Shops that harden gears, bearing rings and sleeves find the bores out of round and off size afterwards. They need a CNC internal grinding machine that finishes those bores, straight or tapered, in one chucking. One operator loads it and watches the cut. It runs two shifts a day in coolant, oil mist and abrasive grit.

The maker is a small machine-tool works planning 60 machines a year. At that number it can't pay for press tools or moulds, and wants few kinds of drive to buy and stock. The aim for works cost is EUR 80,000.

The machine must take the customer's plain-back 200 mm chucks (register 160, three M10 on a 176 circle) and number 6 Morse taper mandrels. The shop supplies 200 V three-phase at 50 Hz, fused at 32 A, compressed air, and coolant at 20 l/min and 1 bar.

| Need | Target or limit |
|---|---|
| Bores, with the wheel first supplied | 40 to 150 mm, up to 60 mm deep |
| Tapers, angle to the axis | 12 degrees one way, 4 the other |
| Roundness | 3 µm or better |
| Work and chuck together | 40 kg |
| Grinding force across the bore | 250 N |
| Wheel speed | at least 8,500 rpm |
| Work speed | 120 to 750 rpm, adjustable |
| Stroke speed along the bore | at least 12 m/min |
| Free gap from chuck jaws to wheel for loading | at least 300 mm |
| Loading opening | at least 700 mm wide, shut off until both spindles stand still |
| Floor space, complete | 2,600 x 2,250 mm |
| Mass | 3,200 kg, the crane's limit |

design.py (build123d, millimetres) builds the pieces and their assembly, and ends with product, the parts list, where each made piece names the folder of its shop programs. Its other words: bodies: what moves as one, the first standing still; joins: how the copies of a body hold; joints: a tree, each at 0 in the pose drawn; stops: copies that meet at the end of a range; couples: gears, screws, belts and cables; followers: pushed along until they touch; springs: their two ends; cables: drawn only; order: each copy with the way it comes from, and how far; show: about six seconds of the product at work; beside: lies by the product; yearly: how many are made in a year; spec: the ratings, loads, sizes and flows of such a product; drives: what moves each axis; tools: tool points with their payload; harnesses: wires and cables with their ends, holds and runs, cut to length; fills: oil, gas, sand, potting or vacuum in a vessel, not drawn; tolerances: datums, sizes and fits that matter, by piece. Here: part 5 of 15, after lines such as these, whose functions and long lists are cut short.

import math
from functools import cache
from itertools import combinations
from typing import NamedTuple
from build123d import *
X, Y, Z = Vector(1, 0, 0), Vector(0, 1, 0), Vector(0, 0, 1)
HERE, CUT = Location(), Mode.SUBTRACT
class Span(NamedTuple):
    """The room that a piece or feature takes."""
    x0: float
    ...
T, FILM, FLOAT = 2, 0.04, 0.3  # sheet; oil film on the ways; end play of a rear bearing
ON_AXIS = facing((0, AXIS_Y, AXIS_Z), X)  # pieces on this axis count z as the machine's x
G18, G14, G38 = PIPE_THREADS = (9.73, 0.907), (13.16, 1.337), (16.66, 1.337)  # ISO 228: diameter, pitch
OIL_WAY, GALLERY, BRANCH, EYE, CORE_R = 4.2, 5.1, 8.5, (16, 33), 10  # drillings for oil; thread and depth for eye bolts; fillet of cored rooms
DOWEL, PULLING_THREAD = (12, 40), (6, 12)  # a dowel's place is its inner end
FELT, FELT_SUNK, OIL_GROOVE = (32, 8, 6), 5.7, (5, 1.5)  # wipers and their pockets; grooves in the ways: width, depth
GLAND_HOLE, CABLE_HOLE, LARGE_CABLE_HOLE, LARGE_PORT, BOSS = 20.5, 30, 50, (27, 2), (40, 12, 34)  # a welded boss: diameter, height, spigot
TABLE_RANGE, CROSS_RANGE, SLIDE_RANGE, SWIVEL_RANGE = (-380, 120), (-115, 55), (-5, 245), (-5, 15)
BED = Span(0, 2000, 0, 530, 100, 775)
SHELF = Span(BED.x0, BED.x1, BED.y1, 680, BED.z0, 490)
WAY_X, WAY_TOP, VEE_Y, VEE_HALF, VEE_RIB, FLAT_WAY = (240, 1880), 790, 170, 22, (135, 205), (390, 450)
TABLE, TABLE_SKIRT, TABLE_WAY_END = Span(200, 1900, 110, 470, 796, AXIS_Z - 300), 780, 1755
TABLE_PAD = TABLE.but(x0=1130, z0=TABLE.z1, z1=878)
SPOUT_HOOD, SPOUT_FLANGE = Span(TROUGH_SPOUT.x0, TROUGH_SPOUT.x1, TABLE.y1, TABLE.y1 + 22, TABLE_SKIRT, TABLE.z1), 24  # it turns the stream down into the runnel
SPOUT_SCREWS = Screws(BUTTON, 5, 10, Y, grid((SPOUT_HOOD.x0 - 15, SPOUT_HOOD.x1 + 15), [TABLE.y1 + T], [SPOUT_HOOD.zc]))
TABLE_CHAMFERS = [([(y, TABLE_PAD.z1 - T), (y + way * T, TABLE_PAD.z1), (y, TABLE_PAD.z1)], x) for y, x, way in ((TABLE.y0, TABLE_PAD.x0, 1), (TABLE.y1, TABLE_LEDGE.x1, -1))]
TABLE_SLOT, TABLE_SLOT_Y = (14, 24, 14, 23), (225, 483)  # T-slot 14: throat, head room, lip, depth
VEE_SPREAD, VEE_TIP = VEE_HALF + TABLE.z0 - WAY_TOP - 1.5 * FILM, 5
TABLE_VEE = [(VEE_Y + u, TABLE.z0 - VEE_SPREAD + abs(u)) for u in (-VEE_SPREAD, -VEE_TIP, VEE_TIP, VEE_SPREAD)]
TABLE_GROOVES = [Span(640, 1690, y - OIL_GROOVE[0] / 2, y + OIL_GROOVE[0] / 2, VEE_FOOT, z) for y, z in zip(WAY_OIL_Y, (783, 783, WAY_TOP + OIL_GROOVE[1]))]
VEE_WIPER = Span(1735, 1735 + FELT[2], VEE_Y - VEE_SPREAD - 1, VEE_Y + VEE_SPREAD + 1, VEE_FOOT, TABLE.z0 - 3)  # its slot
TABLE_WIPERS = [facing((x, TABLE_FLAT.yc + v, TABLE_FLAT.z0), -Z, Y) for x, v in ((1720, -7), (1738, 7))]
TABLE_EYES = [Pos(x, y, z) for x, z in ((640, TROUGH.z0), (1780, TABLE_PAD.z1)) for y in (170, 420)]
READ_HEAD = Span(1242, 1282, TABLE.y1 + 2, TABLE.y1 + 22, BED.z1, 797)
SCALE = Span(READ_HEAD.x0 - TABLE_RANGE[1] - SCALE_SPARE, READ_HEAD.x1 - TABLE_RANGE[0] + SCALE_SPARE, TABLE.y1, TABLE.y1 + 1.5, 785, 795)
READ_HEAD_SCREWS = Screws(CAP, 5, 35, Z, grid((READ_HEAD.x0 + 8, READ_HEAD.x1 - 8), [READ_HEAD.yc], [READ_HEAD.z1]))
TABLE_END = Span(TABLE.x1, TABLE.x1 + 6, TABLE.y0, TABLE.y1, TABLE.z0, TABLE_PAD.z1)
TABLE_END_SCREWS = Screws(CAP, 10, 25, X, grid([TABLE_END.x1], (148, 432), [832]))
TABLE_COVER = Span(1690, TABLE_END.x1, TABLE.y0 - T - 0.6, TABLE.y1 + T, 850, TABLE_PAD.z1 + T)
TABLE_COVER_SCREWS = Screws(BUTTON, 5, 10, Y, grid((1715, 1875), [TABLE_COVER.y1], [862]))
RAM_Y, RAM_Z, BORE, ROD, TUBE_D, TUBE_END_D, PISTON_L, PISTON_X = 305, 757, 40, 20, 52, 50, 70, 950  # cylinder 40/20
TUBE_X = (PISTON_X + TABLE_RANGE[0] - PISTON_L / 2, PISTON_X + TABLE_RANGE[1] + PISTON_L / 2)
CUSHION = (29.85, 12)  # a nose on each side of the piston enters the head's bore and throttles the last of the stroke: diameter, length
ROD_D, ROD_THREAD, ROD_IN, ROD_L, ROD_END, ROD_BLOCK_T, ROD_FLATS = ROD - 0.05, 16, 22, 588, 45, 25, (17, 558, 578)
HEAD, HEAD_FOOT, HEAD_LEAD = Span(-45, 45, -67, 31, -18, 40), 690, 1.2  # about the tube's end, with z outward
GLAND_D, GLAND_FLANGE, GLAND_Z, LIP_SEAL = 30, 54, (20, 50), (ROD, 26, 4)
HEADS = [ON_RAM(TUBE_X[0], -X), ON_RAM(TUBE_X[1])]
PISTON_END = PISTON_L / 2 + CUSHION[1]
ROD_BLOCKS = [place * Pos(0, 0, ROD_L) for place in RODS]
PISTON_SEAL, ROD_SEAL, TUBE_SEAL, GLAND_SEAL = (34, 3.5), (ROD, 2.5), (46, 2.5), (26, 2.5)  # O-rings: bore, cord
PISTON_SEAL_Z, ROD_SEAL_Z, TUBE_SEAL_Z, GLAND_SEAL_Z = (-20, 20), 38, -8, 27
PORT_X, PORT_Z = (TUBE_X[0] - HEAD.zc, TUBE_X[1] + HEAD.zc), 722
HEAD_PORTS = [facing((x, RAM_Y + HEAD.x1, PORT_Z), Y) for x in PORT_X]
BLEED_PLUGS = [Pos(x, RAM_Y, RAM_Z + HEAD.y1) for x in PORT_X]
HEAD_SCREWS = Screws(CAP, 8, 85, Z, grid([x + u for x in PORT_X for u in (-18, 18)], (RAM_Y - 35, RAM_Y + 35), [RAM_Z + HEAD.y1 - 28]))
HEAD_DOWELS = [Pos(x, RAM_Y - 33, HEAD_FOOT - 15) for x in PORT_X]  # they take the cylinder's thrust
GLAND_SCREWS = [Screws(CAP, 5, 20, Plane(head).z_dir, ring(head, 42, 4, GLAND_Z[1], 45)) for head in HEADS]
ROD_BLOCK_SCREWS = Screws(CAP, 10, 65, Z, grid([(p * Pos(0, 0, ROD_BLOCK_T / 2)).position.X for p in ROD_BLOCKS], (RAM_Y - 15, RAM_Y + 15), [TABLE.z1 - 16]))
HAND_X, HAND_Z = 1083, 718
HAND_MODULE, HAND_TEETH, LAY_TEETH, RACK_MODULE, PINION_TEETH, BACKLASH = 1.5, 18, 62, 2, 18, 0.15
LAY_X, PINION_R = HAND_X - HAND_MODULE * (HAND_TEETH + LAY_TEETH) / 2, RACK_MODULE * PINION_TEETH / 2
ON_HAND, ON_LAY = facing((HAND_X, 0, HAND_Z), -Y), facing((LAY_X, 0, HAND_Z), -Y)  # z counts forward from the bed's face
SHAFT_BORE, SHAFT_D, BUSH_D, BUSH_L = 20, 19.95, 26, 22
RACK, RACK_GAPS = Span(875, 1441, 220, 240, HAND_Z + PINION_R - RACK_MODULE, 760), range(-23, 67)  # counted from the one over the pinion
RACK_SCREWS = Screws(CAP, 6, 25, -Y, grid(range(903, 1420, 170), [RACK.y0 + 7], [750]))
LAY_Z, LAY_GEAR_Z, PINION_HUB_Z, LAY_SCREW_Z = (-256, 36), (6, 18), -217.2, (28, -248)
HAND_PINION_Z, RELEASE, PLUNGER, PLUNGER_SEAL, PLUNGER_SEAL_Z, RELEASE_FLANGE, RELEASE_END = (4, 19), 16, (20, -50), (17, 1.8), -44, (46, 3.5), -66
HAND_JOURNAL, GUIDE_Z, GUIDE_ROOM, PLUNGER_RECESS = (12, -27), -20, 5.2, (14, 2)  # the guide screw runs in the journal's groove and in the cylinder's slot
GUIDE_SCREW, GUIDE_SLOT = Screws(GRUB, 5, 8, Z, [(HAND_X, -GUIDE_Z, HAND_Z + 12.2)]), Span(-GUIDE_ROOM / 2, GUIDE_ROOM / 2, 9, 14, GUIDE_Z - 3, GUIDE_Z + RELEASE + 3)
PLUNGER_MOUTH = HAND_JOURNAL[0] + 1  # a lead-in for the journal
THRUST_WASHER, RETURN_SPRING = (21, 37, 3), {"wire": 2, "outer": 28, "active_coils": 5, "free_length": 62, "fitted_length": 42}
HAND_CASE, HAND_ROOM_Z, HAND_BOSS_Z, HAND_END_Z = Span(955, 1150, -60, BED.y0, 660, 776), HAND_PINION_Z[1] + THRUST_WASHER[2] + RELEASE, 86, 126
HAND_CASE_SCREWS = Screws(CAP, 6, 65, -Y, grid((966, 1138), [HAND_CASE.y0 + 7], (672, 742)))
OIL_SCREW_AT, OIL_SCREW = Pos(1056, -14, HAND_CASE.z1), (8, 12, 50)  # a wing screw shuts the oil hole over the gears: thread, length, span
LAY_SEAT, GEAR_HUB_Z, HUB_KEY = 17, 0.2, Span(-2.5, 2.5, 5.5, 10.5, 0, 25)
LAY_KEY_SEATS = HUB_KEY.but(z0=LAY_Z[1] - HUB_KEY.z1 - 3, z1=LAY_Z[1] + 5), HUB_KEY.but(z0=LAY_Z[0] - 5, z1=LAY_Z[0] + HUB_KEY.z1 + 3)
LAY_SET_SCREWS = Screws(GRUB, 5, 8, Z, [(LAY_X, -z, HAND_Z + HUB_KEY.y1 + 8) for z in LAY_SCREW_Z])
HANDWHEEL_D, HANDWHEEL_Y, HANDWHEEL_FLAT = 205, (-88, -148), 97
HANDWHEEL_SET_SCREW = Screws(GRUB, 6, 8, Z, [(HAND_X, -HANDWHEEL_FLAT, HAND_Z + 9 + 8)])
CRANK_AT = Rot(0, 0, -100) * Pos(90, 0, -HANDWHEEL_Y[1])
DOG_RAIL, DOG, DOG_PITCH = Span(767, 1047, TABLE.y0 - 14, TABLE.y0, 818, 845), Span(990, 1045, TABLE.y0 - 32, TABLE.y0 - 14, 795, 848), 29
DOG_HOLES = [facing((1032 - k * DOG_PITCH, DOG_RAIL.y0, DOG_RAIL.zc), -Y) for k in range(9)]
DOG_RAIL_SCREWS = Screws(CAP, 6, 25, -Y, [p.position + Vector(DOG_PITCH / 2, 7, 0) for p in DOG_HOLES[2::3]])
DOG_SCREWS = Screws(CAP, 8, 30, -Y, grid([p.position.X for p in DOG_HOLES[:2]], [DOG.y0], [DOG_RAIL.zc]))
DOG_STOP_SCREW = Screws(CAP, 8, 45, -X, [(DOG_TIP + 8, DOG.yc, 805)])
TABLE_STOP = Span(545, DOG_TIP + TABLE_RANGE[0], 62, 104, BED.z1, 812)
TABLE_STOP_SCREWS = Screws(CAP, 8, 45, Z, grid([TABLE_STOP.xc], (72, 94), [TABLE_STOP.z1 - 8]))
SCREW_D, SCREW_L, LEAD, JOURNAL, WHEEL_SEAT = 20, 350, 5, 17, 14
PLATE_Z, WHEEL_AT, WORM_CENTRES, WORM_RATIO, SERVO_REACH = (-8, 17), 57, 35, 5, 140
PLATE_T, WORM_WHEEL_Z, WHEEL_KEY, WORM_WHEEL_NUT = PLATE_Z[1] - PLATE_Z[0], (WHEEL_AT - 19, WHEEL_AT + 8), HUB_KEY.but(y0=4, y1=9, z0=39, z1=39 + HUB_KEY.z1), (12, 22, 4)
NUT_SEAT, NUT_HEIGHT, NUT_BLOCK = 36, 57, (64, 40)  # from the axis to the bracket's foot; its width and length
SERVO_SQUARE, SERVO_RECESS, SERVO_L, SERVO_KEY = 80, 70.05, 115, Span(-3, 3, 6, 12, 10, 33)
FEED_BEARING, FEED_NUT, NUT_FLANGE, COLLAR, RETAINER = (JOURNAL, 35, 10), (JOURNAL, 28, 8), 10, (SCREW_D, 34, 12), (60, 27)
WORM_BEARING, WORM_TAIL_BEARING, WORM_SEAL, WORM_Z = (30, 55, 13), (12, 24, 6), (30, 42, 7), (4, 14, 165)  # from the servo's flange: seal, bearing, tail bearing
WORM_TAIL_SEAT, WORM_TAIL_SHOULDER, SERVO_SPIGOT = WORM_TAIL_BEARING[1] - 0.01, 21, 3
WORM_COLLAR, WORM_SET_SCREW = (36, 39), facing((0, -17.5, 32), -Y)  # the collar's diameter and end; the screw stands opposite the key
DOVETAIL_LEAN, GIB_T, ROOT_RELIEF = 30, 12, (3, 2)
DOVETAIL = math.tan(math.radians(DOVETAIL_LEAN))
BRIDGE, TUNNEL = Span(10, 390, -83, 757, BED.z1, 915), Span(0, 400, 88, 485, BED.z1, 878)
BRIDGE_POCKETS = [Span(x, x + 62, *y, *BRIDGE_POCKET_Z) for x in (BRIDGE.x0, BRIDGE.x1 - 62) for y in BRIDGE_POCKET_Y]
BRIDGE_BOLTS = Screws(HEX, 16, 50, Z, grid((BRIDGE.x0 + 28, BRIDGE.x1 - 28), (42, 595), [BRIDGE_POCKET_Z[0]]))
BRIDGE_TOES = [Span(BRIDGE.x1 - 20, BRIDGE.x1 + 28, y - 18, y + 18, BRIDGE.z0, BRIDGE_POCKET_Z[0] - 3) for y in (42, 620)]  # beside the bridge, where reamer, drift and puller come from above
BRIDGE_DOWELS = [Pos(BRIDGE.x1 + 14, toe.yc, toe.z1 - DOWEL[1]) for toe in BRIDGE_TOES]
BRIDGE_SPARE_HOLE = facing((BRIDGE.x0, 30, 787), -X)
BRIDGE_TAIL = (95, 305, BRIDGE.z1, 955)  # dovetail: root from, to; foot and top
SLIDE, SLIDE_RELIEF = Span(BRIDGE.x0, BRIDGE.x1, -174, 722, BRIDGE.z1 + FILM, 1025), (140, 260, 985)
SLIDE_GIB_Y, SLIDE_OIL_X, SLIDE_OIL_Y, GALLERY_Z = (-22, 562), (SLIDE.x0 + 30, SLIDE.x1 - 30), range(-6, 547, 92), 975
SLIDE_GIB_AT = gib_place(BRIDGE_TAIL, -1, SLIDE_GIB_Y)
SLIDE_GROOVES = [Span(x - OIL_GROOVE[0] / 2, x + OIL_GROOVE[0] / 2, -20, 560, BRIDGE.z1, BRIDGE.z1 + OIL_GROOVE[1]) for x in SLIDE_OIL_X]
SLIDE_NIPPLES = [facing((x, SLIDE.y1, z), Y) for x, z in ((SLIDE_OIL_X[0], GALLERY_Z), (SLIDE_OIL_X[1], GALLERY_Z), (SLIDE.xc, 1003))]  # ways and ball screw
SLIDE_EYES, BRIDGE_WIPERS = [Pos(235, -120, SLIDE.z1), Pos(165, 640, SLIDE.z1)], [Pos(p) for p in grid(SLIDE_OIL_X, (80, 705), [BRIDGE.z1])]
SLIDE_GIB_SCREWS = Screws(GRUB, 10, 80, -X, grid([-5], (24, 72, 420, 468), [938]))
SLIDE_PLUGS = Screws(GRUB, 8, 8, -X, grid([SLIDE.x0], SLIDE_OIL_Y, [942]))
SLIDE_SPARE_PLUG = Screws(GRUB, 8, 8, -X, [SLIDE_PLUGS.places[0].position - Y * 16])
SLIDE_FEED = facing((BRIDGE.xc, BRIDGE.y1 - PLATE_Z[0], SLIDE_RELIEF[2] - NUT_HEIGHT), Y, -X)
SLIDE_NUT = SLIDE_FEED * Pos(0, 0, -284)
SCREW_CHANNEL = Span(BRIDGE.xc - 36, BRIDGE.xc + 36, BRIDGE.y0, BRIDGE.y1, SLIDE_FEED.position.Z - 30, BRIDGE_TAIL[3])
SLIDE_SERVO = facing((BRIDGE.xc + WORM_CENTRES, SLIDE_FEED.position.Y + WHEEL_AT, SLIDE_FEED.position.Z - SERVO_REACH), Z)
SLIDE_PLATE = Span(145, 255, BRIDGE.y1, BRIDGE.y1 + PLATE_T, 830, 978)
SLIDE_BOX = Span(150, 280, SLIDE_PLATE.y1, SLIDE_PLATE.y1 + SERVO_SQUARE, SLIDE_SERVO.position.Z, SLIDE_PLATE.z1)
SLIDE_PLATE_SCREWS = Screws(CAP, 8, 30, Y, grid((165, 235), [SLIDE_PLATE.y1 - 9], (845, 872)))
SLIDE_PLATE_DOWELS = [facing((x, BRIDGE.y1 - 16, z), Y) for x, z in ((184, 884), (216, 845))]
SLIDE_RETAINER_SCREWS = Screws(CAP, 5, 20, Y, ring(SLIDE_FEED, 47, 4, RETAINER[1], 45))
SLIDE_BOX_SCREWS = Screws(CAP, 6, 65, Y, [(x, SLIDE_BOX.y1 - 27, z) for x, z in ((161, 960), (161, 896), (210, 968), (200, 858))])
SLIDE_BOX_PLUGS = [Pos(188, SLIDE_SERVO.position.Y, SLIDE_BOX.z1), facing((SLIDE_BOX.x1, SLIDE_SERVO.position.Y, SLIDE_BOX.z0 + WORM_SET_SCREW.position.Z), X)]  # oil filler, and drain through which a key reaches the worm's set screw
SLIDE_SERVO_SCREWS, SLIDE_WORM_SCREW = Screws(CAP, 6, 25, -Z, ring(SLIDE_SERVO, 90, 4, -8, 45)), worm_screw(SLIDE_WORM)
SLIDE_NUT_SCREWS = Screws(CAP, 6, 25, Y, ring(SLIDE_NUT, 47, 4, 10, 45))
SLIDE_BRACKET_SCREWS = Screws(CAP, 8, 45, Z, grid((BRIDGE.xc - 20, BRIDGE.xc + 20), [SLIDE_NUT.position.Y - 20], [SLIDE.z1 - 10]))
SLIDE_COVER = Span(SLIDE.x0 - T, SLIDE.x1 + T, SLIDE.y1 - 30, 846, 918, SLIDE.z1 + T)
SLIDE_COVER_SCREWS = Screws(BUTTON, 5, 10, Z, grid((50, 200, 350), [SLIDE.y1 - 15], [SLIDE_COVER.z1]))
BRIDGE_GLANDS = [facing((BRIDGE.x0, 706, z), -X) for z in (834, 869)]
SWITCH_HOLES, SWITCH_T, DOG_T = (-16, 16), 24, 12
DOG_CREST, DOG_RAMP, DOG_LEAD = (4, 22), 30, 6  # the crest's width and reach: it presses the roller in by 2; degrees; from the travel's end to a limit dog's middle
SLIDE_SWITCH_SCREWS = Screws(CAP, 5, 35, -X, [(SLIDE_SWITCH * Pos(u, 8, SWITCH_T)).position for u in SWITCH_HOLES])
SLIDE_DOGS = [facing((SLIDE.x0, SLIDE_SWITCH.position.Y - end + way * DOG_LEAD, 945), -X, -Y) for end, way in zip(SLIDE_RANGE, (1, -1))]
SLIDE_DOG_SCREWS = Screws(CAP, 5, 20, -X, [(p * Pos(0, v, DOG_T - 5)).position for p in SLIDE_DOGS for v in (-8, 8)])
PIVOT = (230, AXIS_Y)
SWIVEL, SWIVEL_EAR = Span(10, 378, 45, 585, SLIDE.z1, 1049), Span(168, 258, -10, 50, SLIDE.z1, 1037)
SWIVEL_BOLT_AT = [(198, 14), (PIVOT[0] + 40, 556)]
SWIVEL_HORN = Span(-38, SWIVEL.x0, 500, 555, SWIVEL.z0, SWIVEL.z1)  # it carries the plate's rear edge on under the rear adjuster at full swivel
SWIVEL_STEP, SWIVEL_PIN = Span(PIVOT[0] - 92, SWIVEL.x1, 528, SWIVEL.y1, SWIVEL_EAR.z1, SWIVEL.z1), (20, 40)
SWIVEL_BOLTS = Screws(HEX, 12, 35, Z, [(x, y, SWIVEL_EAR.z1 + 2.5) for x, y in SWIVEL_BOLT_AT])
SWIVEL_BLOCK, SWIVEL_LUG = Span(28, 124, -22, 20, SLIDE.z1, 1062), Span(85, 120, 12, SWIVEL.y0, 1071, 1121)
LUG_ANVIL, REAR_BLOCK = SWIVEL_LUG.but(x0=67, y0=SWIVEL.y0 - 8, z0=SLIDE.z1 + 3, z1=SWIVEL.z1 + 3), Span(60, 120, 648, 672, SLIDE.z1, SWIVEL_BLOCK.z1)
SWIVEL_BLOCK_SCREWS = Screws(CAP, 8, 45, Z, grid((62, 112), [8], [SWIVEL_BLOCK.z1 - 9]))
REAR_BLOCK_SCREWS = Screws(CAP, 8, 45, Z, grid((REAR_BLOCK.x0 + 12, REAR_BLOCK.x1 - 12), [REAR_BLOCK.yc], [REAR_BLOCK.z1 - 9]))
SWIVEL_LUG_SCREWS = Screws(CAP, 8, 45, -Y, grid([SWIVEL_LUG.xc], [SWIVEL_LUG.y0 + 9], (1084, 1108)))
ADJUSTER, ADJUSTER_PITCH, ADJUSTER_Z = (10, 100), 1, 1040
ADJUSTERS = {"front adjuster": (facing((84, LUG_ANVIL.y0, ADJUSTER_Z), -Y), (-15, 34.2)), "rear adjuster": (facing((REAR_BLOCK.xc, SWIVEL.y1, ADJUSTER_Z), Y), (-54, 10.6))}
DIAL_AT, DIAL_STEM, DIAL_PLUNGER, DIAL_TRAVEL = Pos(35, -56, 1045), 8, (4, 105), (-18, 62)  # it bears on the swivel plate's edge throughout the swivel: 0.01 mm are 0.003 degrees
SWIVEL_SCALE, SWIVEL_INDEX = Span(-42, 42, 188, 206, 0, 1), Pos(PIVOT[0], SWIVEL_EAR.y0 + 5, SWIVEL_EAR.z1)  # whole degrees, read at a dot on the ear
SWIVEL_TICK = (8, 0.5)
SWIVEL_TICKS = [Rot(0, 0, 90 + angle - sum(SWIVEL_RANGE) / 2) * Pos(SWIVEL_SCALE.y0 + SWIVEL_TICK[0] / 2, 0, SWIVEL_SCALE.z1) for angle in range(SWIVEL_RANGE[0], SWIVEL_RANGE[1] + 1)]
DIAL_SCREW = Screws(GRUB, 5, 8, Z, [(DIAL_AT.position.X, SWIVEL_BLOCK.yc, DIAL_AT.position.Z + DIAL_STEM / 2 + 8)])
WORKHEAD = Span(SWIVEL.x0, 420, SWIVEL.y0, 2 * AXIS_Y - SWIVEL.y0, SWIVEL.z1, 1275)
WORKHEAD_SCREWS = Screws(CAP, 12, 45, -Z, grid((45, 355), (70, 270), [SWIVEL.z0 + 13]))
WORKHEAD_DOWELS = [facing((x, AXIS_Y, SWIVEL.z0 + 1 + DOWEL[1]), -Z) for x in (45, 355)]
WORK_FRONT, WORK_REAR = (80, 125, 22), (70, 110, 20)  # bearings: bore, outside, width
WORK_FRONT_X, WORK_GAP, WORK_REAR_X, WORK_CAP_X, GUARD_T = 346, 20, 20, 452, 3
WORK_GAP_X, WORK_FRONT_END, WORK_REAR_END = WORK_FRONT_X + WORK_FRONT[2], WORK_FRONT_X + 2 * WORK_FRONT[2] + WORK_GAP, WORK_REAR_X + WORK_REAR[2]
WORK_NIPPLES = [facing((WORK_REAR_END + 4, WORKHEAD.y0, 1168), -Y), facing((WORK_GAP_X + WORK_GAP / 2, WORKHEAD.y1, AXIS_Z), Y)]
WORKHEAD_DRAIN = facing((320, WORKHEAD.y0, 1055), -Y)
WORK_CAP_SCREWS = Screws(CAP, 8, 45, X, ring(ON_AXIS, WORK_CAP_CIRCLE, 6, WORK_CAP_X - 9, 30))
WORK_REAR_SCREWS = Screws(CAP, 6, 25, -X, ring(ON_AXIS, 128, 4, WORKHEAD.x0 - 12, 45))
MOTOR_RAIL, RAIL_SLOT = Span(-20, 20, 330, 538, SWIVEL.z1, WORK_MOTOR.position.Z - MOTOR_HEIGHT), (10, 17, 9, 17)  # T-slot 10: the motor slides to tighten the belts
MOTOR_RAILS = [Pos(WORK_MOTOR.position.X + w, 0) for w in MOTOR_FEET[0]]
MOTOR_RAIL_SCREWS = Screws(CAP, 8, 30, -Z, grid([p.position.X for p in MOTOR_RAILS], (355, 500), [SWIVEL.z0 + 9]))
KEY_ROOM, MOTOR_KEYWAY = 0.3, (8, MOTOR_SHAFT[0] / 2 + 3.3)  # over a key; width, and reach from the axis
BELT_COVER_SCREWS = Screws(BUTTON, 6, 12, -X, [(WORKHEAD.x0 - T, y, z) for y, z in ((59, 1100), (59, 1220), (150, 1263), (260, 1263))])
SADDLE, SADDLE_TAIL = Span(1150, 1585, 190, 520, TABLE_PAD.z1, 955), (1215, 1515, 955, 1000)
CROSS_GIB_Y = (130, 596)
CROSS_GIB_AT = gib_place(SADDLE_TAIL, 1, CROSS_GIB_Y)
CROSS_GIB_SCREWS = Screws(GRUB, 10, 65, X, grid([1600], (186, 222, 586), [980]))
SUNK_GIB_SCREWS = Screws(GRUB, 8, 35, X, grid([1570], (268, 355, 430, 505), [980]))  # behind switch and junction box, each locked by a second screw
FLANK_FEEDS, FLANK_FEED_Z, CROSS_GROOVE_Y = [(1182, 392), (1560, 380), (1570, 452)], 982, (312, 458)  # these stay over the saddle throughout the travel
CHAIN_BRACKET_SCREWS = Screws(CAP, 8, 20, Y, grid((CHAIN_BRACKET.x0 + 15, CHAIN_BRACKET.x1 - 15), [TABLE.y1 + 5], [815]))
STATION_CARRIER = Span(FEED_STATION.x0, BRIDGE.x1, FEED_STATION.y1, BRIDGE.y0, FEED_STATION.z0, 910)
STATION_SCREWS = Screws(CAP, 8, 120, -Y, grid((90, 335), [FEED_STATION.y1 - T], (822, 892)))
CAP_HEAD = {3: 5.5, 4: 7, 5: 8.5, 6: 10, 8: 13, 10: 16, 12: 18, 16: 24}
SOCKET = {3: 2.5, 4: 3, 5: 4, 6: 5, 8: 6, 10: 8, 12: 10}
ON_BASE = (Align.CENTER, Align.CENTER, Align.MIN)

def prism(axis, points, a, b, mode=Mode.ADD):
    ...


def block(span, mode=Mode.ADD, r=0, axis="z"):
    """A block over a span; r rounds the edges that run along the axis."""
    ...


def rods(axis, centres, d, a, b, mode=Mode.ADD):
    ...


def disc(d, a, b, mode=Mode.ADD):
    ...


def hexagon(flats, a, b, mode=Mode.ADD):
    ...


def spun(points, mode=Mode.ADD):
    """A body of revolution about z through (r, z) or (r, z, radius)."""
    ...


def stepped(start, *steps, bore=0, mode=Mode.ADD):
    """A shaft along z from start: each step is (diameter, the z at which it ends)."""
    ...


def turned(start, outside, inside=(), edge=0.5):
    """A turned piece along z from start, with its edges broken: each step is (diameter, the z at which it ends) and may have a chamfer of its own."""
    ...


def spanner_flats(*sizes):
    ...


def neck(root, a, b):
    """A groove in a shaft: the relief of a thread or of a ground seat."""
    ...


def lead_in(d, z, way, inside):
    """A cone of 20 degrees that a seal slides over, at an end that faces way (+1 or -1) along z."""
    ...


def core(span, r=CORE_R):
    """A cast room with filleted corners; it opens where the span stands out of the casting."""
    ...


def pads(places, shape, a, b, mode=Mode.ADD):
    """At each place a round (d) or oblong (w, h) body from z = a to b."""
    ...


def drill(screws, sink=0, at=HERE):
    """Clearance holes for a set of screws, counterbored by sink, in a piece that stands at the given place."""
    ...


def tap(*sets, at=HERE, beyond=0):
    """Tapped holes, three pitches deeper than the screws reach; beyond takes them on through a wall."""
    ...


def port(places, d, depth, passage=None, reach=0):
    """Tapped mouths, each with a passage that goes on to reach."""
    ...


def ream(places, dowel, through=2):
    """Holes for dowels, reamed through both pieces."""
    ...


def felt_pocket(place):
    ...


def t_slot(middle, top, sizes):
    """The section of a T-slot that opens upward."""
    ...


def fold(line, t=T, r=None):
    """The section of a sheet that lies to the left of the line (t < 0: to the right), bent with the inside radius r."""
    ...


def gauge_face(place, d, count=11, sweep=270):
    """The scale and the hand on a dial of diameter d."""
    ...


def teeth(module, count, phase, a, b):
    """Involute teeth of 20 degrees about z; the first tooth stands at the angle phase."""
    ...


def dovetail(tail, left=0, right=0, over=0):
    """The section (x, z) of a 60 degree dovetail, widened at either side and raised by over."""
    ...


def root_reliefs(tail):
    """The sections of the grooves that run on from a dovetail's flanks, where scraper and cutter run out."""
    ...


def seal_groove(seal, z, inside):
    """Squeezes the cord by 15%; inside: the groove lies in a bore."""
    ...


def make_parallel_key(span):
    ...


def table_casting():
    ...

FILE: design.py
def make_table():
    with BuildPart() as table:
        add(table_casting())
        for y in TABLE_SLOT_Y:
            prism("x", t_slot(y, TABLE_PAD.z1, TABLE_SLOT), TABLE_PAD.x0, TABLE.x1, CUT)
        for points, x in TABLE_CHAMFERS:
            prism("x", points, x, TABLE.x1, CUT)
        for groove in TABLE_GROOVES:
            block(groove, CUT, r=2)
        block(VEE_WIPER, CUT)
        for place in TABLE_WIPERS:
            felt_pocket(place)
        port(TABLE_EYES, *EYE)
        drill(ROD_BLOCK_SCREWS, 40)
        tap(RACK_SCREWS, beyond=2)
        tap(TABLE_END_SCREWS, TABLE_COVER_SCREWS, DOG_RAIL_SCREWS, CHAIN_BRACKET_SCREWS, SPOUT_SCREWS)
    return table.part


def make_vee_wiper():
    """It stands a little out of the table's vee."""
    slot, (_, tip, *_) = VEE_WIPER, TABLE_VEE
    foot = tip[1] - 0.4
    with BuildPart() as part:
        prism("x", [(VEE_Y + u, foot + abs(u) - VEE_TIP) for u in (-VEE_TIP - slot.z1 + foot, -VEE_TIP, VEE_TIP, VEE_TIP + slot.z1 - foot)], slot.x0, slot.x1)
    return part.part


def make_scale():
    with BuildPart() as part:
        block(SCALE)
    return part.part


def make_read_head():
    with BuildPart() as part:
        block(READ_HEAD, r=2)
        drill(READ_HEAD_SCREWS)
    return part.part


def make_spout_hood():
    h = SPOUT_HOOD
    with BuildPart() as part:
        prism("z", fold([(h.x0 - SPOUT_FLANGE, h.y0), (h.x0, h.y0), (h.x0, h.y1), (h.x1, h.y1), (h.x1, h.y0), (h.x1 + SPOUT_FLANGE, h.y0)]), h.z0, h.z1)
        drill(SPOUT_SCREWS)
    return part.part


def make_table_end():
    with BuildPart() as part:
        block(TABLE_END, r=2, axis="x")
        drill(TABLE_END_SCREWS)
    return part.part


def make_table_cover():
    c = TABLE_COVER
    with BuildPart() as part:
        prism("x", fold([(c.y0, c.z0), (c.y0, c.z1), (c.y1, c.z1), (c.y1, c.z0)], -T), c.x0, c.x1)
        drill(TABLE_COVER_SCREWS)
    return part.part


def make_cylinder_tube():
    length, end = TUBE_X[1] - TUBE_X[0], TUBE_END_D - 0.04
    with BuildPart() as part:
        turned(0, [(end, 2 - HEAD.z0), (TUBE_D, length - 2 + HEAD.z0), (end, length)], [(BORE, length)])
        for z, way in ((0, -1), (length, 1)):
            lead_in(BORE, z, way, True)
            seal_groove(TUBE_SEAL, z + way * TUBE_SEAL_Z, False)
    return part.part


def make_cylinder_head(k):
    """The port opens to the rear, so the two heads are mirrored. The drilling that joins it to the bore also bleeds the cylinder."""
    inside = HEADS[k].inverse()
    with BuildPart() as part:
        block(HEAD, r=2)
        stepped(HEAD.z0, (TUBE_END_D, 0), (GLAND_D, HEAD.z1), mode=CUT)
        for d, z, way in ((TUBE_END_D, HEAD.z0, -1), (GLAND_D, HEAD.z1, 1)):
            spun([(0, z), (d / 2 + HEAD_LEAD * DOVETAIL, z), (d / 2, z - HEAD_LEAD * way), (0, z - HEAD_LEAD * way)], CUT)
        port([inside * HEAD_PORTS[k]], G38[0], 17, 10.5, HEAD.x1 + 6)
        port([inside * BLEED_PLUGS[k]], G18[0], 11, 8.5, BLEED_PLUGS[k].position.Z - PORT_Z)
        drill(HEAD_SCREWS, 28, HEADS[k])
        ream([inside * HEAD_DOWELS[k]], DOWEL)
        pads([inside * HEAD_DOWELS[k]], DOWEL[0] + 1, DOWEL[1] + 2, 120, CUT)
        tap(GLAND_SCREWS[k], at=HEADS[k])
    return part.part


@cache
def make_rod_gland():
    start, end = GLAND_Z
    with BuildPart() as part:
        turned(start, [(GLAND_D - 0.03, HEAD.z1), (GLAND_FLANGE, end)], [(ROD, end - LIP_SEAL[2]), (LIP_SEAL[1], end)])
        seal_groove(GLAND_SEAL, GLAND_SEAL_Z, False)
        seal_groove(ROD_SEAL, ROD_SEAL_Z, True)
        drill(GLAND_SCREWS[0], at=HEADS[0])
    return part.part


def make_piston():
    with BuildPart() as part:
        turned(-PISTON_END, [(CUSHION[0], -PISTON_L / 2), (BORE - 0.06, PISTON_L / 2), (CUSHION[0], PISTON_END)], edge=1)
        for side in (-1, 1):
            disc(ROD_THREAD, side * (PISTON_END - ROD_IN - 6), side * PISTON_END, CUT)
        for z in PISTON_SEAL_Z:
            seal_groove(PISTON_SEAL, z, False)
    return part.part


@cache
def make_piston_rod():
    with BuildPart() as part:
        turned(-ROD_IN, [(ROD_THREAD, 0, 1.4), (ROD_D, ROD_L), (ROD_THREAD, ROD_L + ROD_END, 1.4)])
        lead_in(ROD_D, ROD_L, 1, False)
        neck(13, -4, 0)
        spanner_flats(*ROD_FLATS)
    return part.part


@cache
def make_rod_block():
    with BuildPart() as part:
        block((-25, 25, -14, TABLE.z0 - RAM_Z, 0, ROD_BLOCK_T), r=2)
        disc(ROD_THREAD + 0.5, 0, ROD_BLOCK_T, CUT)
        tap(ROD_BLOCK_SCREWS, at=ROD_BLOCKS[0])
    return part.part


def make_rack():
    pitch, line, lean = math.pi * RACK_MODULE, HAND_Z + PINION_R, math.tan(math.radians(20))
    with BuildPart() as part:
        block(RACK)
        gap = [(side * (pitch / 4 + BACKLASH / 4 + down * lean), -down) for side, down in ((-1, RACK_MODULE), (1, RACK_MODULE), (1, -1.25 * RACK_MODULE), (-1, -1.25 * RACK_MODULE))]
        with BuildSketch(Plane.XZ.offset(-RACK.y0)) as gaps:
            with Locations(*[(LAY_X + k * pitch, line) for k in RACK_GAPS]):
                Polygon(*gap, align=None)
        extrude(gaps.sketch, RACK.y1 - RACK.y0, dir=Y, mode=CUT)
        drill(RACK_SCREWS, 7)
    return part.part


def keyed_bore(a, b, screw):
    """A hub's bore on the lay shaft, with its keyway and the thread for the set screw over it."""
    disc(LAY_SEAT, a, b, CUT)
    keyway(HUB_KEY.x1 - HUB_KEY.x0, HUB_KEY.y1 + KEY_ROOM, a, b)
    rods("y", [(0, screw)], LAY_SET_SCREWS.d, HUB_KEY.y1 + KEY_ROOM, 20, CUT)


def set_screw_room(z):
    return Span(-10, 10, 9, 11, z - 6, z + 6)


def make_rack_pinion():
    with BuildPart() as part:
        teeth(RACK_MODULE, PINION_TEETH, 90, -RACK.y1, -RACK.y0)
        disc(30, LAY_Z[0], PINION_HUB_Z)
        keyed_bore(LAY_Z[0], PINION_HUB_Z, LAY_SCREW_Z[1])
    return part.part


def make_lay_gear():
    with BuildPart() as part:
        teeth(HAND_MODULE, LAY_TEETH, 0, *LAY_GEAR_Z)
        disc(38, GEAR_HUB_Z, LAY_Z[1])
        keyed_bore(0, LAY_Z[1], LAY_SCREW_Z[0])
    return part.part


def make_lay_shaft():
    with BuildPart() as part:
        turned(LAY_Z[0], [(LAY_SEAT - 0.02, PINION_HUB_Z), (SHAFT_D, GEAR_HUB_Z), (LAY_SEAT - 0.02, LAY_Z[1])])
        for seat in LAY_KEY_SEATS:
            block(seat, CUT, r=seat.x1 - 0.1, axis="y")
    return part.part


def make_hand_shaft():
    """Its inner end runs in the plunger that takes it out of mesh."""
    d, end = HAND_JOURNAL
    with BuildPart() as part:
        turned(end, [(d - 0.04, HAND_PINION_Z[0] + 1), (SHAFT_D, HAND_END_Z)], edge=1)
        teeth(HAND_MODULE, HAND_TEETH, 180 / HAND_TEETH, *HAND_PINION_Z)
        neck(d - 4, GUIDE_Z - GUIDE_ROOM / 2, GUIDE_Z + GUIDE_ROOM / 2)
        block(set_screw_room(HANDWHEEL_FLAT), CUT)
    return part.part


def make_release_plunger():
    """It slides without turning, so that its seal doesn't drag on the handwheel; the recess lets the oil under it."""
    (d, end), (recess, depth), face = PLUNGER, PLUNGER_RECESS, HAND_PINION_Z[0] - 0.1
    with BuildPart() as part:
        turned(end, [(d - 0.04, face)])
        disc(recess, end, end + depth, CUT)
        disc(HAND_JOURNAL[0], HAND_JOURNAL[1] - 3, face, CUT)
        spun([(0, face), (PLUNGER_MOUTH / 2, face), (0, face - PLUNGER_MOUTH * math.cos(math.radians(30)))], CUT)
        seal_groove(PLUNGER_SEAL, PLUNGER_SEAL_Z, False)
        tap(GUIDE_SCREW, at=ON_HAND)
    return part.part


def make_release_cylinder():
    """It slips into the bed; its flange centres the hand case, which clamps it. The bore is relieved along the slot, so that the seal passes it freely."""
    (d, end), (flange, face), relief = PLUNGER, RELEASE_FLANGE, GUIDE_SLOT.z0 - 0.5
    with BuildPart() as part:
        turned(RELEASE_END, [(BUSH_D - 0.04, 0), (flange - 0.04, face)], [(G18[0], RELEASE_END + 11, 0), (OIL_WAY, end, 0), (d, relief, 0), (d + 1.4, face, 0)])
        lead_in(d, relief, 1, True)
        block(GUIDE_SLOT, CUT, r=2.5, axis="y")
    return part.part


def make_hand_case():
    with BuildPart() as part:
        block(HAND_CASE, r=6, axis="y")
        pads([ON_HAND], 60, -HAND_CASE.y0, HAND_BOSS_Z)
        pads([ON_LAY], HAND_MODULE * (LAY_TEETH + 2) + 4, 0, HAND_ROOM_Z, CUT)
        for d, z in (RELEASE_FLANGE, (THRUST_WASHER[1] + 3, HAND_ROOM_Z), (RETURN_SPRING["outer"] + 2, HAND_BOSS_Z - BUSH_L), (BUSH_D, HAND_BOSS_Z)):
            pads([ON_HAND], d, 0, z, CUT)
        drill(HAND_CASE_SCREWS, 8)
        port([OIL_SCREW_AT], OIL_SCREW[0], OIL_SCREW[1] + 4, OIL_WAY, 30)
    return part.part


def make_wing_screw():
    d, length, span = OIL_SCREW
    with BuildPart() as part:
        spun([(0, -length), (d / 2, -length), (d / 2, 0), (d, 0), (d - 2, 11, 1), (0, 11)])
        for side in (-1, 1):
            prism("y", [(side * 4, 2), (side * (span / 2 + 3), 15, 6), (side * (span / 2 - 6), 26, 6), (side * 4, 10)], -1.5, 1.5)
    return part.part


def make_handwheel():
    r, (a, b) = HANDWHEEL_D / 2, (-y for y in HANDWHEEL_Y)
    with BuildPart() as part:
        spun([(10, a), (26, a), (26, a + 18), (r - 22, b - 30), (r, b - 30, 9), (r, b, 6), (r - 25, b, 6), (r - 29, b - 16), (50, a + 34), (10, a + 34)])
        spun([(10, a + 34), (26, a + 34), (26, a + 54, 7), (0, a + 54), (0, a + 40), (10, a + 40)])
        rods("y", [(0, HANDWHEEL_FLAT)], HANDWHEEL_SET_SCREW.d, 0, 30, CUT)
        pads([CRANK_AT], 8, -16, 0, CUT)
    return part.part

def make_handwheel_dial():
    with BuildPart() as part:
        stepped(122, (95, 134), bore=52)
        with Locations((0, 0, 133.7)):
            with PolarLocations(43, 28):
                Box(7, 0.6, 1, align=ON_BASE, mode=CUT)
    return part.part


def make_crank_handle():
    with BuildPart() as part:
        spun([(0, -13), (4, -13), (4, 0), (8, 0), (8, 12), (11.5, 50, 40), (10, 72, 6), (0, 72)])
    return part.part


def make_dog_rail():
    with BuildPart() as part:
        block(DOG_RAIL, r=2, axis="y")
        drill(DOG_RAIL_SCREWS, 7)
        port(DOG_HOLES, DOG_SCREWS.d, DOG_RAIL.y1 - DOG_RAIL.y0)
    return part.part


def make_dog():
    with BuildPart() as part:
        block(DOG, r=3, axis="y")
        drill(DOG_SCREWS)
        tap(DOG_STOP_SCREW)
    return part.part


def make_table_stop():
    with BuildPart() as part:
        block(TABLE_STOP, r=3)
        drill(TABLE_STOP_SCREWS, 9)
    return part.part


# ================================================================ feed drives
@cache
def make_ball_screw():
    """Its end is machined to order."""
    with BuildPart() as part:
        stepped(-SCREW_L, (SCREW_D, 0), (JOURNAL, WORM_WHEEL_Z[0]), (WHEEL_SEAT, WORM_WHEEL_Z[1] - 1), (WORM_WHEEL_NUT[0], WORM_WHEEL_Z[1] + 6))
        add(make_parallel_key(WHEEL_KEY), mode=CUT)
    return part.part


@cache
def make_ball_nut():
    """Ball nut 20: the flange lies on z = 0."""
    with BuildPart() as part:
        stepped(-NUT_BLOCK[1], (NUT_SEAT - 0.02, 0), (58, NUT_FLANGE), bore=SCREW_D + 0.1)
        for side in (-1, 1):
            block((-30, 30, side * 22, side * 30, 0, 10), CUT)
        pads([Rot(0, 0, 45 + 90 * k) * Pos(23.5, 0) for k in range(4)], 6.6, 0, 10, CUT)
    return part.part


@cache
def make_nut_bracket():
    """Its foot lies toward +y."""
    w, length = NUT_BLOCK
    with BuildPart() as part:
        block((-w / 2, w / 2, -25, NUT_HEIGHT, -length, 0), r=2)
        disc(NUT_SEAT, -length, 0, CUT)
        tap(SLIDE_NUT_SCREWS, SLIDE_BRACKET_SCREWS, at=SLIDE_NUT)
    return part.part


@cache
def make_worm_wheel():
    start, end = WORM_WHEEL_Z
    with BuildPart() as part:
        stepped(start, (28, 2 * WHEEL_AT - end), (45, end), bore=WHEEL_SEAT)
        block(WHEEL_KEY.but(y1=WHEEL_KEY.y1 + 0.3, z0=start, z1=end), CUT)
    return part.part


@cache
def make_worm():
    """Its hollow end slides over the servo's shaft and key, and a set screw holds it."""
    start, bearing, tail = WORM_Z
    shoulder = bearing + WORM_BEARING[2]
    with BuildPart() as part:
        stepped(start, (WORM_BEARING[0], shoulder), WORM_COLLAR, (30, 42), (18, SERVO_REACH - 20), (24, SERVO_REACH + 20), (15, tail), (WORM_TAIL_BEARING[0], tail + 7))
        disc(19.02, start, 37, CUT)
        pads([WORM_SET_SCREW], 5, -9, 1, CUT)
        block(SERVO_KEY.but(y1=SERVO_KEY.y1 + 0.2, z0=start, z1=37), CUT)
    return part.part


@cache
def make_bearing_retainer():
    """It clamps the outer rings, and its rim centres the worm box."""
    d, end = RETAINER
    with BuildPart() as part:
        turned(PLATE_Z[1] + 0.2, [(d - 0.03, end)], [(FEED_BEARING[1] + 0.1, 2 * FEED_BEARING[2]), (FEED_NUT[1] + 2, end)])
        drill(SLIDE_RETAINER_SCREWS, at=SLIDE_FEED)
    return part.part


@cache
def make_seal_holder():
    """Pressed in against the outer ring of the worm's bearing; the servo's spigot backs it."""
    start, end, _ = WORM_Z
    with BuildPart() as part:
        turned(SERVO_SPIGOT, [(WORM_BEARING[1] + 0.03, end)], [(WORM_SEAL[1], start + WORM_SEAL[2]), (WORM_SEAL[0] + 4, end - 1, 0), (46, end, 0)])
    return part.part


def screw_bearing_seat(feed):
    pads([feed], LIP_SEAL[1], PLATE_Z[0], 0, CUT)
    pads([feed], FEED_BEARING[1], 0, PLATE_Z[1], CUT)


def worm_room(feed, servo):
    """The recess takes a servo 80; the worm runs in oil."""
    pads([feed], RETAINER[0], PLATE_Z[1], RETAINER[1] + 7, CUT)
    pads([feed], 50, PLATE_Z[1], WHEEL_AT + 19, CUT)
    seal, bearing, tail = WORM_Z
    for d, z in ((SERVO_RECESS, seal + 1), (WORM_BEARING[1], bearing + WORM_BEARING[2] + 1), (44, 45), (30, tail - 1), (WORM_TAIL_SEAT, tail + WORM_TAIL_BEARING[2]), (WORM_TAIL_SHOULDER, tail + 11)):
        pads([servo], d, 0, z, CUT)


def gib_section(tail):
    """(y, z) about a gib's place."""
    lean = math.radians(DOVETAIL_LEAN)
    height, t, shift = (tail[3] - tail[2] - 1) / math.cos(lean), GIB_T * math.cos(lean), GIB_T * math.sin(lean)
    return [(0, 0), (height, 0), (height + shift, t), (shift, t)]


def gib_groove(y, run=None):
    """It runs between two places along y, or else nearly from end to end."""
    a, b = (v - sum(y) / 2 for v in run or (y[0] + 12, y[1] - 12))
    return Span(a, b, 36 - OIL_GROOVE[0] / 2, 36 + OIL_GROOVE[0] / 2, -1, OIL_GROOVE[1])


def make_gib(tail, y, at, groove, oil_holes, *sets):
    """The screws' tips stand in seats, which keep it from sliding."""
    with BuildPart() as part:
        prism("x", gib_section(tail), (y[0] - y[1]) / 2, (y[1] - y[0]) / 2)
        block(groove, CUT, r=2)
        for v in oil_holes:
            rods("z", [((at.inverse() * Pos(0, v)).position.X, groove.yc)], OIL_WAY, 0, GIB_T, CUT)
        for screws in sets:
            pads([at.inverse() * p for p in screws.places], screws.d + 0.5, -screws.length, 0, CUT)
    return part.part


def make_slide_gib():
    return make_gib(BRIDGE_TAIL, SLIDE_GIB_Y, SLIDE_GIB_AT, gib_groove(SLIDE_GIB_Y), SLIDE_OIL_Y, SLIDE_GIB_SCREWS)


def make_cross_gib():
    return make_gib(SADDLE_TAIL, CROSS_GIB_Y, CROSS_GIB_AT, gib_groove(CROSS_GIB_Y, CROSS_GROOVE_Y), [y for _, y in FLANK_FEEDS[1:]], CROSS_GIB_SCREWS, SUNK_GIB_SCREWS)


@cache
def make_switch_dog():
    width, reach = DOG_CREST
    foot = reach - (8 - width / 2) * math.tan(math.radians(DOG_RAMP))
    with BuildPart() as part:
        prism("z", [(-8, 19), (-8, -foot), (-width / 2, -reach), (width / 2, -reach), (8, -foot), (8, 19)], 0, DOG_T)
        drill(SLIDE_DOG_SCREWS, 6, SLIDE_DOGS[0])
    return part.part


# ================================================================ bridge and work slide
def bridge_casting():
    """A sling passes through its tunnel."""
    with BuildPart() as bridge:
        block(BRIDGE)
        block(TUNNEL.but(z0=TUNNEL.z0 - 20), CUT, r=10, axis="x")
        for y in ((BRIDGE.y0 - 20, BED.y0), (SHELF.y1, BRIDGE.y1 + 20)):
            block(BRIDGE.but(y0=y[0], y1=y[1], z0=BRIDGE.z0 - 20, z1=BRIDGE.z0 + 8), CUT, r=7, axis="x")
        for toe in BRIDGE_TOES:
            block(toe, r=CORE_R)
        prism("y", dovetail(BRIDGE_TAIL), BRIDGE.y0, BRIDGE.y1)
        block(SCREW_CHANNEL, CUT)
        for pocket in BRIDGE_POCKETS:
            block(pocket, CUT, r=10, axis="x")
        for y in ((-55, 62), (515, 725)):
            core((BRIDGE.x0 + 90, BRIDGE.x1 - 90, *y, BRIDGE.z0 - 20, TUNNEL.z1), 15)
        rods("y", [(STATION_CARRIER.xc, STATION_CARRIER.zc)], CABLE_HOLE, BRIDGE.y0, BED.y0, CUT)
    return bridge.part


def make_bridge():
    with BuildPart() as bridge:
        add(bridge_casting())
        for relief in root_reliefs(BRIDGE_TAIL):
            prism("y", relief, BRIDGE.y0, BRIDGE.y1, CUT)
        for place in BRIDGE_WIPERS:
            felt_pocket(place)
        port(BRIDGE_GLANDS, 20, 14, 14, 110)
        port([BRIDGE_SPARE_HOLE], 5, 12)
        drill(BRIDGE_BOLTS)
        ream(BRIDGE_DOWELS, DOWEL)
        ream(SLIDE_PLATE_DOWELS, DOWEL)
        tap(SLIDE_PLATE_SCREWS, SLIDE_SWITCH_SCREWS, STATION_SCREWS)
    return bridge.part


def work_slide_casting():
    with BuildPart() as slide:
        block(SLIDE)
        prism("y", dovetail(BRIDGE_TAIL, GIB_T + 2 * FILM, FILM, 1), SLIDE.y0, SLIDE.y1, CUT)
        core(SLIDE.but(x0=SLIDE_RELIEF[0], x1=SLIDE_RELIEF[1], y0=SLIDE.y0 + 20, y1=SLIDE.y1 + 20, z1=SLIDE_RELIEF[2]), 4)
        for x in (72, SLIDE_RELIEF[1] + 14):
            for y in (-150, 215):
                core((x, x + 54, y, y + 315, BRIDGE_TAIL[3] - 10, SLIDE.z1 - 28))
    return slide.part


def make_work_slide():
    """Galleries from the nipples feed both flats, the gib and the ball screw."""
    nut = SLIDE_NUT.position.Y + NUT_FLANGE + 20
    with BuildPart() as slide:
        add(work_slide_casting())
        for groove in SLIDE_GROOVES:
            block(groove, CUT, r=2)
        port(SLIDE_NIPPLES[:2], 6, 10, GALLERY, SLIDE.y1 - SLIDE_OIL_Y[0] + 4)
        port(SLIDE_NIPPLES[2:], 6, 10, GALLERY, SLIDE.y1 - nut + 4)
        rods("z", [(SLIDE_OIL_X[0], y) for y in SLIDE_OIL_Y] + [(SLIDE_OIL_X[1], y) for y in SLIDE_OIL_Y[::2]], OIL_WAY, SLIDE.z0, GALLERY_Z, CUT)
        rods("z", [(SLIDE.xc, nut)], OIL_WAY, SLIDE_RELIEF[2], SLIDE_NIPPLES[2].position.Z, CUT)
        port(SLIDE_PLUGS.places, SLIDE_PLUGS.d, 12, OIL_WAY, 62)
        port(SLIDE_SPARE_PLUG.places, SLIDE_SPARE_PLUG.d, 12)
        port([Pos(*PIVOT, SLIDE.z1)], SWIVEL_PIN[0] - 0.02, 25)
        port(SLIDE_EYES, *EYE)
        pads(SLIDE_GIB_SCREWS.places, SLIDE_GIB_SCREWS.d, -SLIDE_GIB_SCREWS.length, 0, CUT)
        drill(SLIDE_BRACKET_SCREWS, 11)
        tap(SLIDE_COVER_SCREWS, SLIDE_DOG_SCREWS, SWIVEL_BOLTS, SWIVEL_BLOCK_SCREWS, REAR_BLOCK_SCREWS)
    return slide.part


def make_slide_plate():
    with BuildPart() as part:
        block(SLIDE_PLATE, r=4, axis="y")
        screw_bearing_seat(SLIDE_FEED)
        drill(SLIDE_PLATE_SCREWS, 10)
        ream(SLIDE_PLATE_DOWELS, DOWEL, PLATE_T)
        tap(SLIDE_BOX_SCREWS, SLIDE_RETAINER_SCREWS)
    return part.part


def make_slide_box():
    b, neck_x = SLIDE_BOX, SLIDE_RELIEF[1] - 5
    with BuildPart() as part:
        prism("y", [(b.x0, b.z0, 4), (b.x1, b.z0, 4), (b.x1, SLIDE.z0 - 5, 4), (neck_x, SLIDE.z0 - 5, 11), (neck_x, b.z1, 4), (b.x0, b.z1, 4)], b.y0, b.y1)
        worm_room(SLIDE_FEED, SLIDE_SERVO)
        port(SLIDE_BOX_PLUGS, G18[0], 11, 8.5, 36)
        drill(SLIDE_BOX_SCREWS, 28)
        tap(SLIDE_SERVO_SCREWS)
    return part.part


def make_slide_cover():
    c = SLIDE_COVER
    with BuildPart() as part:
        prism("y", fold([(c.x0 - T, c.z0), (c.x0 - T, c.z1), (c.x1 + T, c.z1), (c.x1 + T, c.z0)], -T), c.y0, c.y1)
        drill(SLIDE_COVER_SCREWS)
    return part.part


def adjuster_thread(name):
    pads([ADJUSTERS[name][0]], ADJUSTER[0], 0, ADJUSTER[1], CUT)


def make_swivel_block():
    with BuildPart() as part:
        block(SWIVEL_BLOCK, r=4)
        rods("y", [tuple(DIAL_AT.position)[::2]], DIAL_STEM + 0.03, SWIVEL_BLOCK.y0, SWIVEL_BLOCK.y1, CUT)
        pads(DIAL_SCREW.places, DIAL_SCREW.d, -12, 6, CUT)
        adjuster_thread("front adjuster")
        drill(SWIVEL_BLOCK_SCREWS, 10)
    return part.part


def make_rear_block():
    with BuildPart() as part:
        block(REAR_BLOCK, r=4)
        adjuster_thread("rear adjuster")
        drill(REAR_BLOCK_SCREWS, 10)
    return part.part


@cache
def make_adjuster():
    """A thrust screw with a rounded tip."""
    d, length = ADJUSTER
    with BuildPart() as part:
        spun([(0, 0), (3.5, 0, 3), (3.5, 5), (d / 2, 6.5), (d / 2, length), (CAP_HEAD[d] / 2, length), (CAP_HEAD[d] / 2, length + d, 1), (0, length + d)])
        hexagon(SOCKET[d], length + 4, length + d, CUT)
    return part.part


def make_swivel_scale():
    with BuildPart() as part:
        block(SWIVEL_SCALE, r=2)
        pads(SWIVEL_TICKS, SWIVEL_TICK, -0.3, 0, CUT)
    return part.part


def make_dial_gauge():
    with BuildPart() as part:
        spun([(0, -10), (26, -10), (26, 10), (28, 10), (28, 22, 1), (25, 22), (25, 19), (0, 19)])
        gauge_face(Pos(0, 0, 19), 50, 50, 360)
        for d, start, mode in ((DIAL_STEM, 20, Mode.ADD), (DIAL_PLUNGER[0] + 0.1, SWIVEL.y0 - DIAL_AT.position.Y - DIAL_PLUNGER[1] + DIAL_TRAVEL[0], CUT)):
            rods("y", [(0, 0)], d, start, SWIVEL_BLOCK.y1 + 2 - DIAL_AT.position.Y, mode)
    return part.part


def make_gauge_plunger():
    """About its tip."""
    d, length = DIAL_PLUNGER
    with BuildPart() as part:
        spun([(0, 0), (d / 2, 0, 1.6), (d / 2, length), (0, length)])
    return part.part


# ================================================================ workhead
def make_swivel_plate():
    s, ear, horn = SWIVEL, SWIVEL_EAR, SWIVEL_HORN
    with BuildPart() as part:
        prism("z", [(s.x0, s.y0, 6), (s.x1, s.y0, 6), (s.x1, 330, 20), (s.x1 - 55, s.y1, 10), (horn.x0, s.y1, 6), (horn.x0, horn.y1, 20), (horn.x1, horn.y0, 20)], s.z0, s.z1)
        prism("z", [(ear.x0, ear.y1), (ear.x0, ear.y0, 12), (ear.x1, ear.y0, 12), (ear.x1, ear.y1)], ear.z0, ear.z1)
        block(SWIVEL_STEP.but(y1=s.y1 + 20), CUT, r=11)
        rods("z", [PIVOT], SWIVEL_PIN[0] + 0.04, s.z0, s.z1, CUT)
        port([SWIVEL_INDEX], 3, 2)
        for x, y in SWIVEL_BOLT_AT:
            radius, angle = math.hypot(x - PIVOT[0], y - PIVOT[1]), math.degrees(math.atan2(y - PIVOT[1], x - PIVOT[0]))
            with BuildSketch(Plane.XY.offset(s.z0)) as slot:
                with BuildLine():
                    arc = CenterArc(PIVOT, radius, angle + SWIVEL_RANGE[0], SWIVEL_RANGE[1] - SWIVEL_RANGE[0])
                SlotArc(arc, SWIVEL_BOLTS.d + 0.4)
            extrude(slot.sketch, 30, dir=Z, mode=CUT)
        drill(WORKHEAD_SCREWS, 14)
        drill(MOTOR_RAIL_SCREWS, 10)
        ream(WORKHEAD_DOWELS, DOWEL)
    return part.part


@cache
def make_motor_rail():
    with BuildPart() as part:
        block(MOTOR_RAIL, r=2)
        prism("y", t_slot(MOTOR_RAIL.xc, MOTOR_RAIL.z1, RAIL_SLOT), MOTOR_RAIL.y0, MOTOR_RAIL.y1, CUT)
        tap(MOTOR_RAIL_SCREWS, at=MOTOR_RAILS[0])
    return part.part


def workhead_casting():
    """A sling passes through its bores."""
    w = WORKHEAD
    with BuildPart() as head:
        prism("x", [(w.y0, w.z0), (w.y1, w.z0), (w.y1, w.z1, 5), (w.y0, w.z1, 5)], w.x0, w.x1)
        core((w.x0 + 65, WORK_FRONT_X - 12, w.y0 + 22, w.y1 - 22, w.z0 - 20, w.z1 - 22), 12)
        block(w.but(x0=SWIVEL.x1, z1=w.z0 + 10), CUT)
        pads([ON_AXIS], WORK_REAR[1] - 12, w.x0, w.xc, CUT)
        pads([ON_AXIS], WORK_FRONT[1] - 13, w.xc, w.x1, CUT)
    return head.part


def make_workhead():
    w = WORKHEAD
    with BuildPart() as head:
        add(workhead_casting())
        pads([ON_AXIS], WORK_REAR[1], w.x0, WORK_REAR_END, CUT)  # the spindle floats in its roller bearing
        pads([ON_AXIS], WORK_FRONT[1], WORK_FRONT_X, w.x1, CUT)
        port(WORK_NIPPLES[:1], 6, 10, GALLERY, 80)
        port(WORK_NIPPLES[1:], 6, 10, GALLERY, 66)
        pads([WORKHEAD_DRAIN], 6.5, -30, 0, CUT)
        ream(WORKHEAD_DOWELS, DOWEL)
        tap(WORKHEAD_SCREWS, WORK_CAP_SCREWS, WORK_REAR_SCREWS, BELT_COVER_SCREWS)
        tap(SWIVEL_LUG_SCREWS, beyond=3)
    return head.part


def make_swivel_lug():
    """Its leg lies on the swivel plate's edge and takes the front adjuster."""
    s, a = SWIVEL_LUG, LUG_ANVIL
    with BuildPart() as part:
        prism("x", [(s.y0, s.z0), (a.y0, s.z0, 8.5), (a.y0, a.z0), (s.y1, a.z0), (s.y1, s.z1), (s.y0, s.z1)], s.x0, s.x1)
        block(a)
        drill(SWIVEL_LUG_SCREWS, 10)
    return part.part


def make_nipple():
    with BuildPart() as part:
        disc(6, -6, 0)
        hexagon(13, 0, 5)
        spun([(0, 5), (3, 5), (3, 9), (4.5, 11), (4.5, 15, 3), (0, 15)])
    return part.part
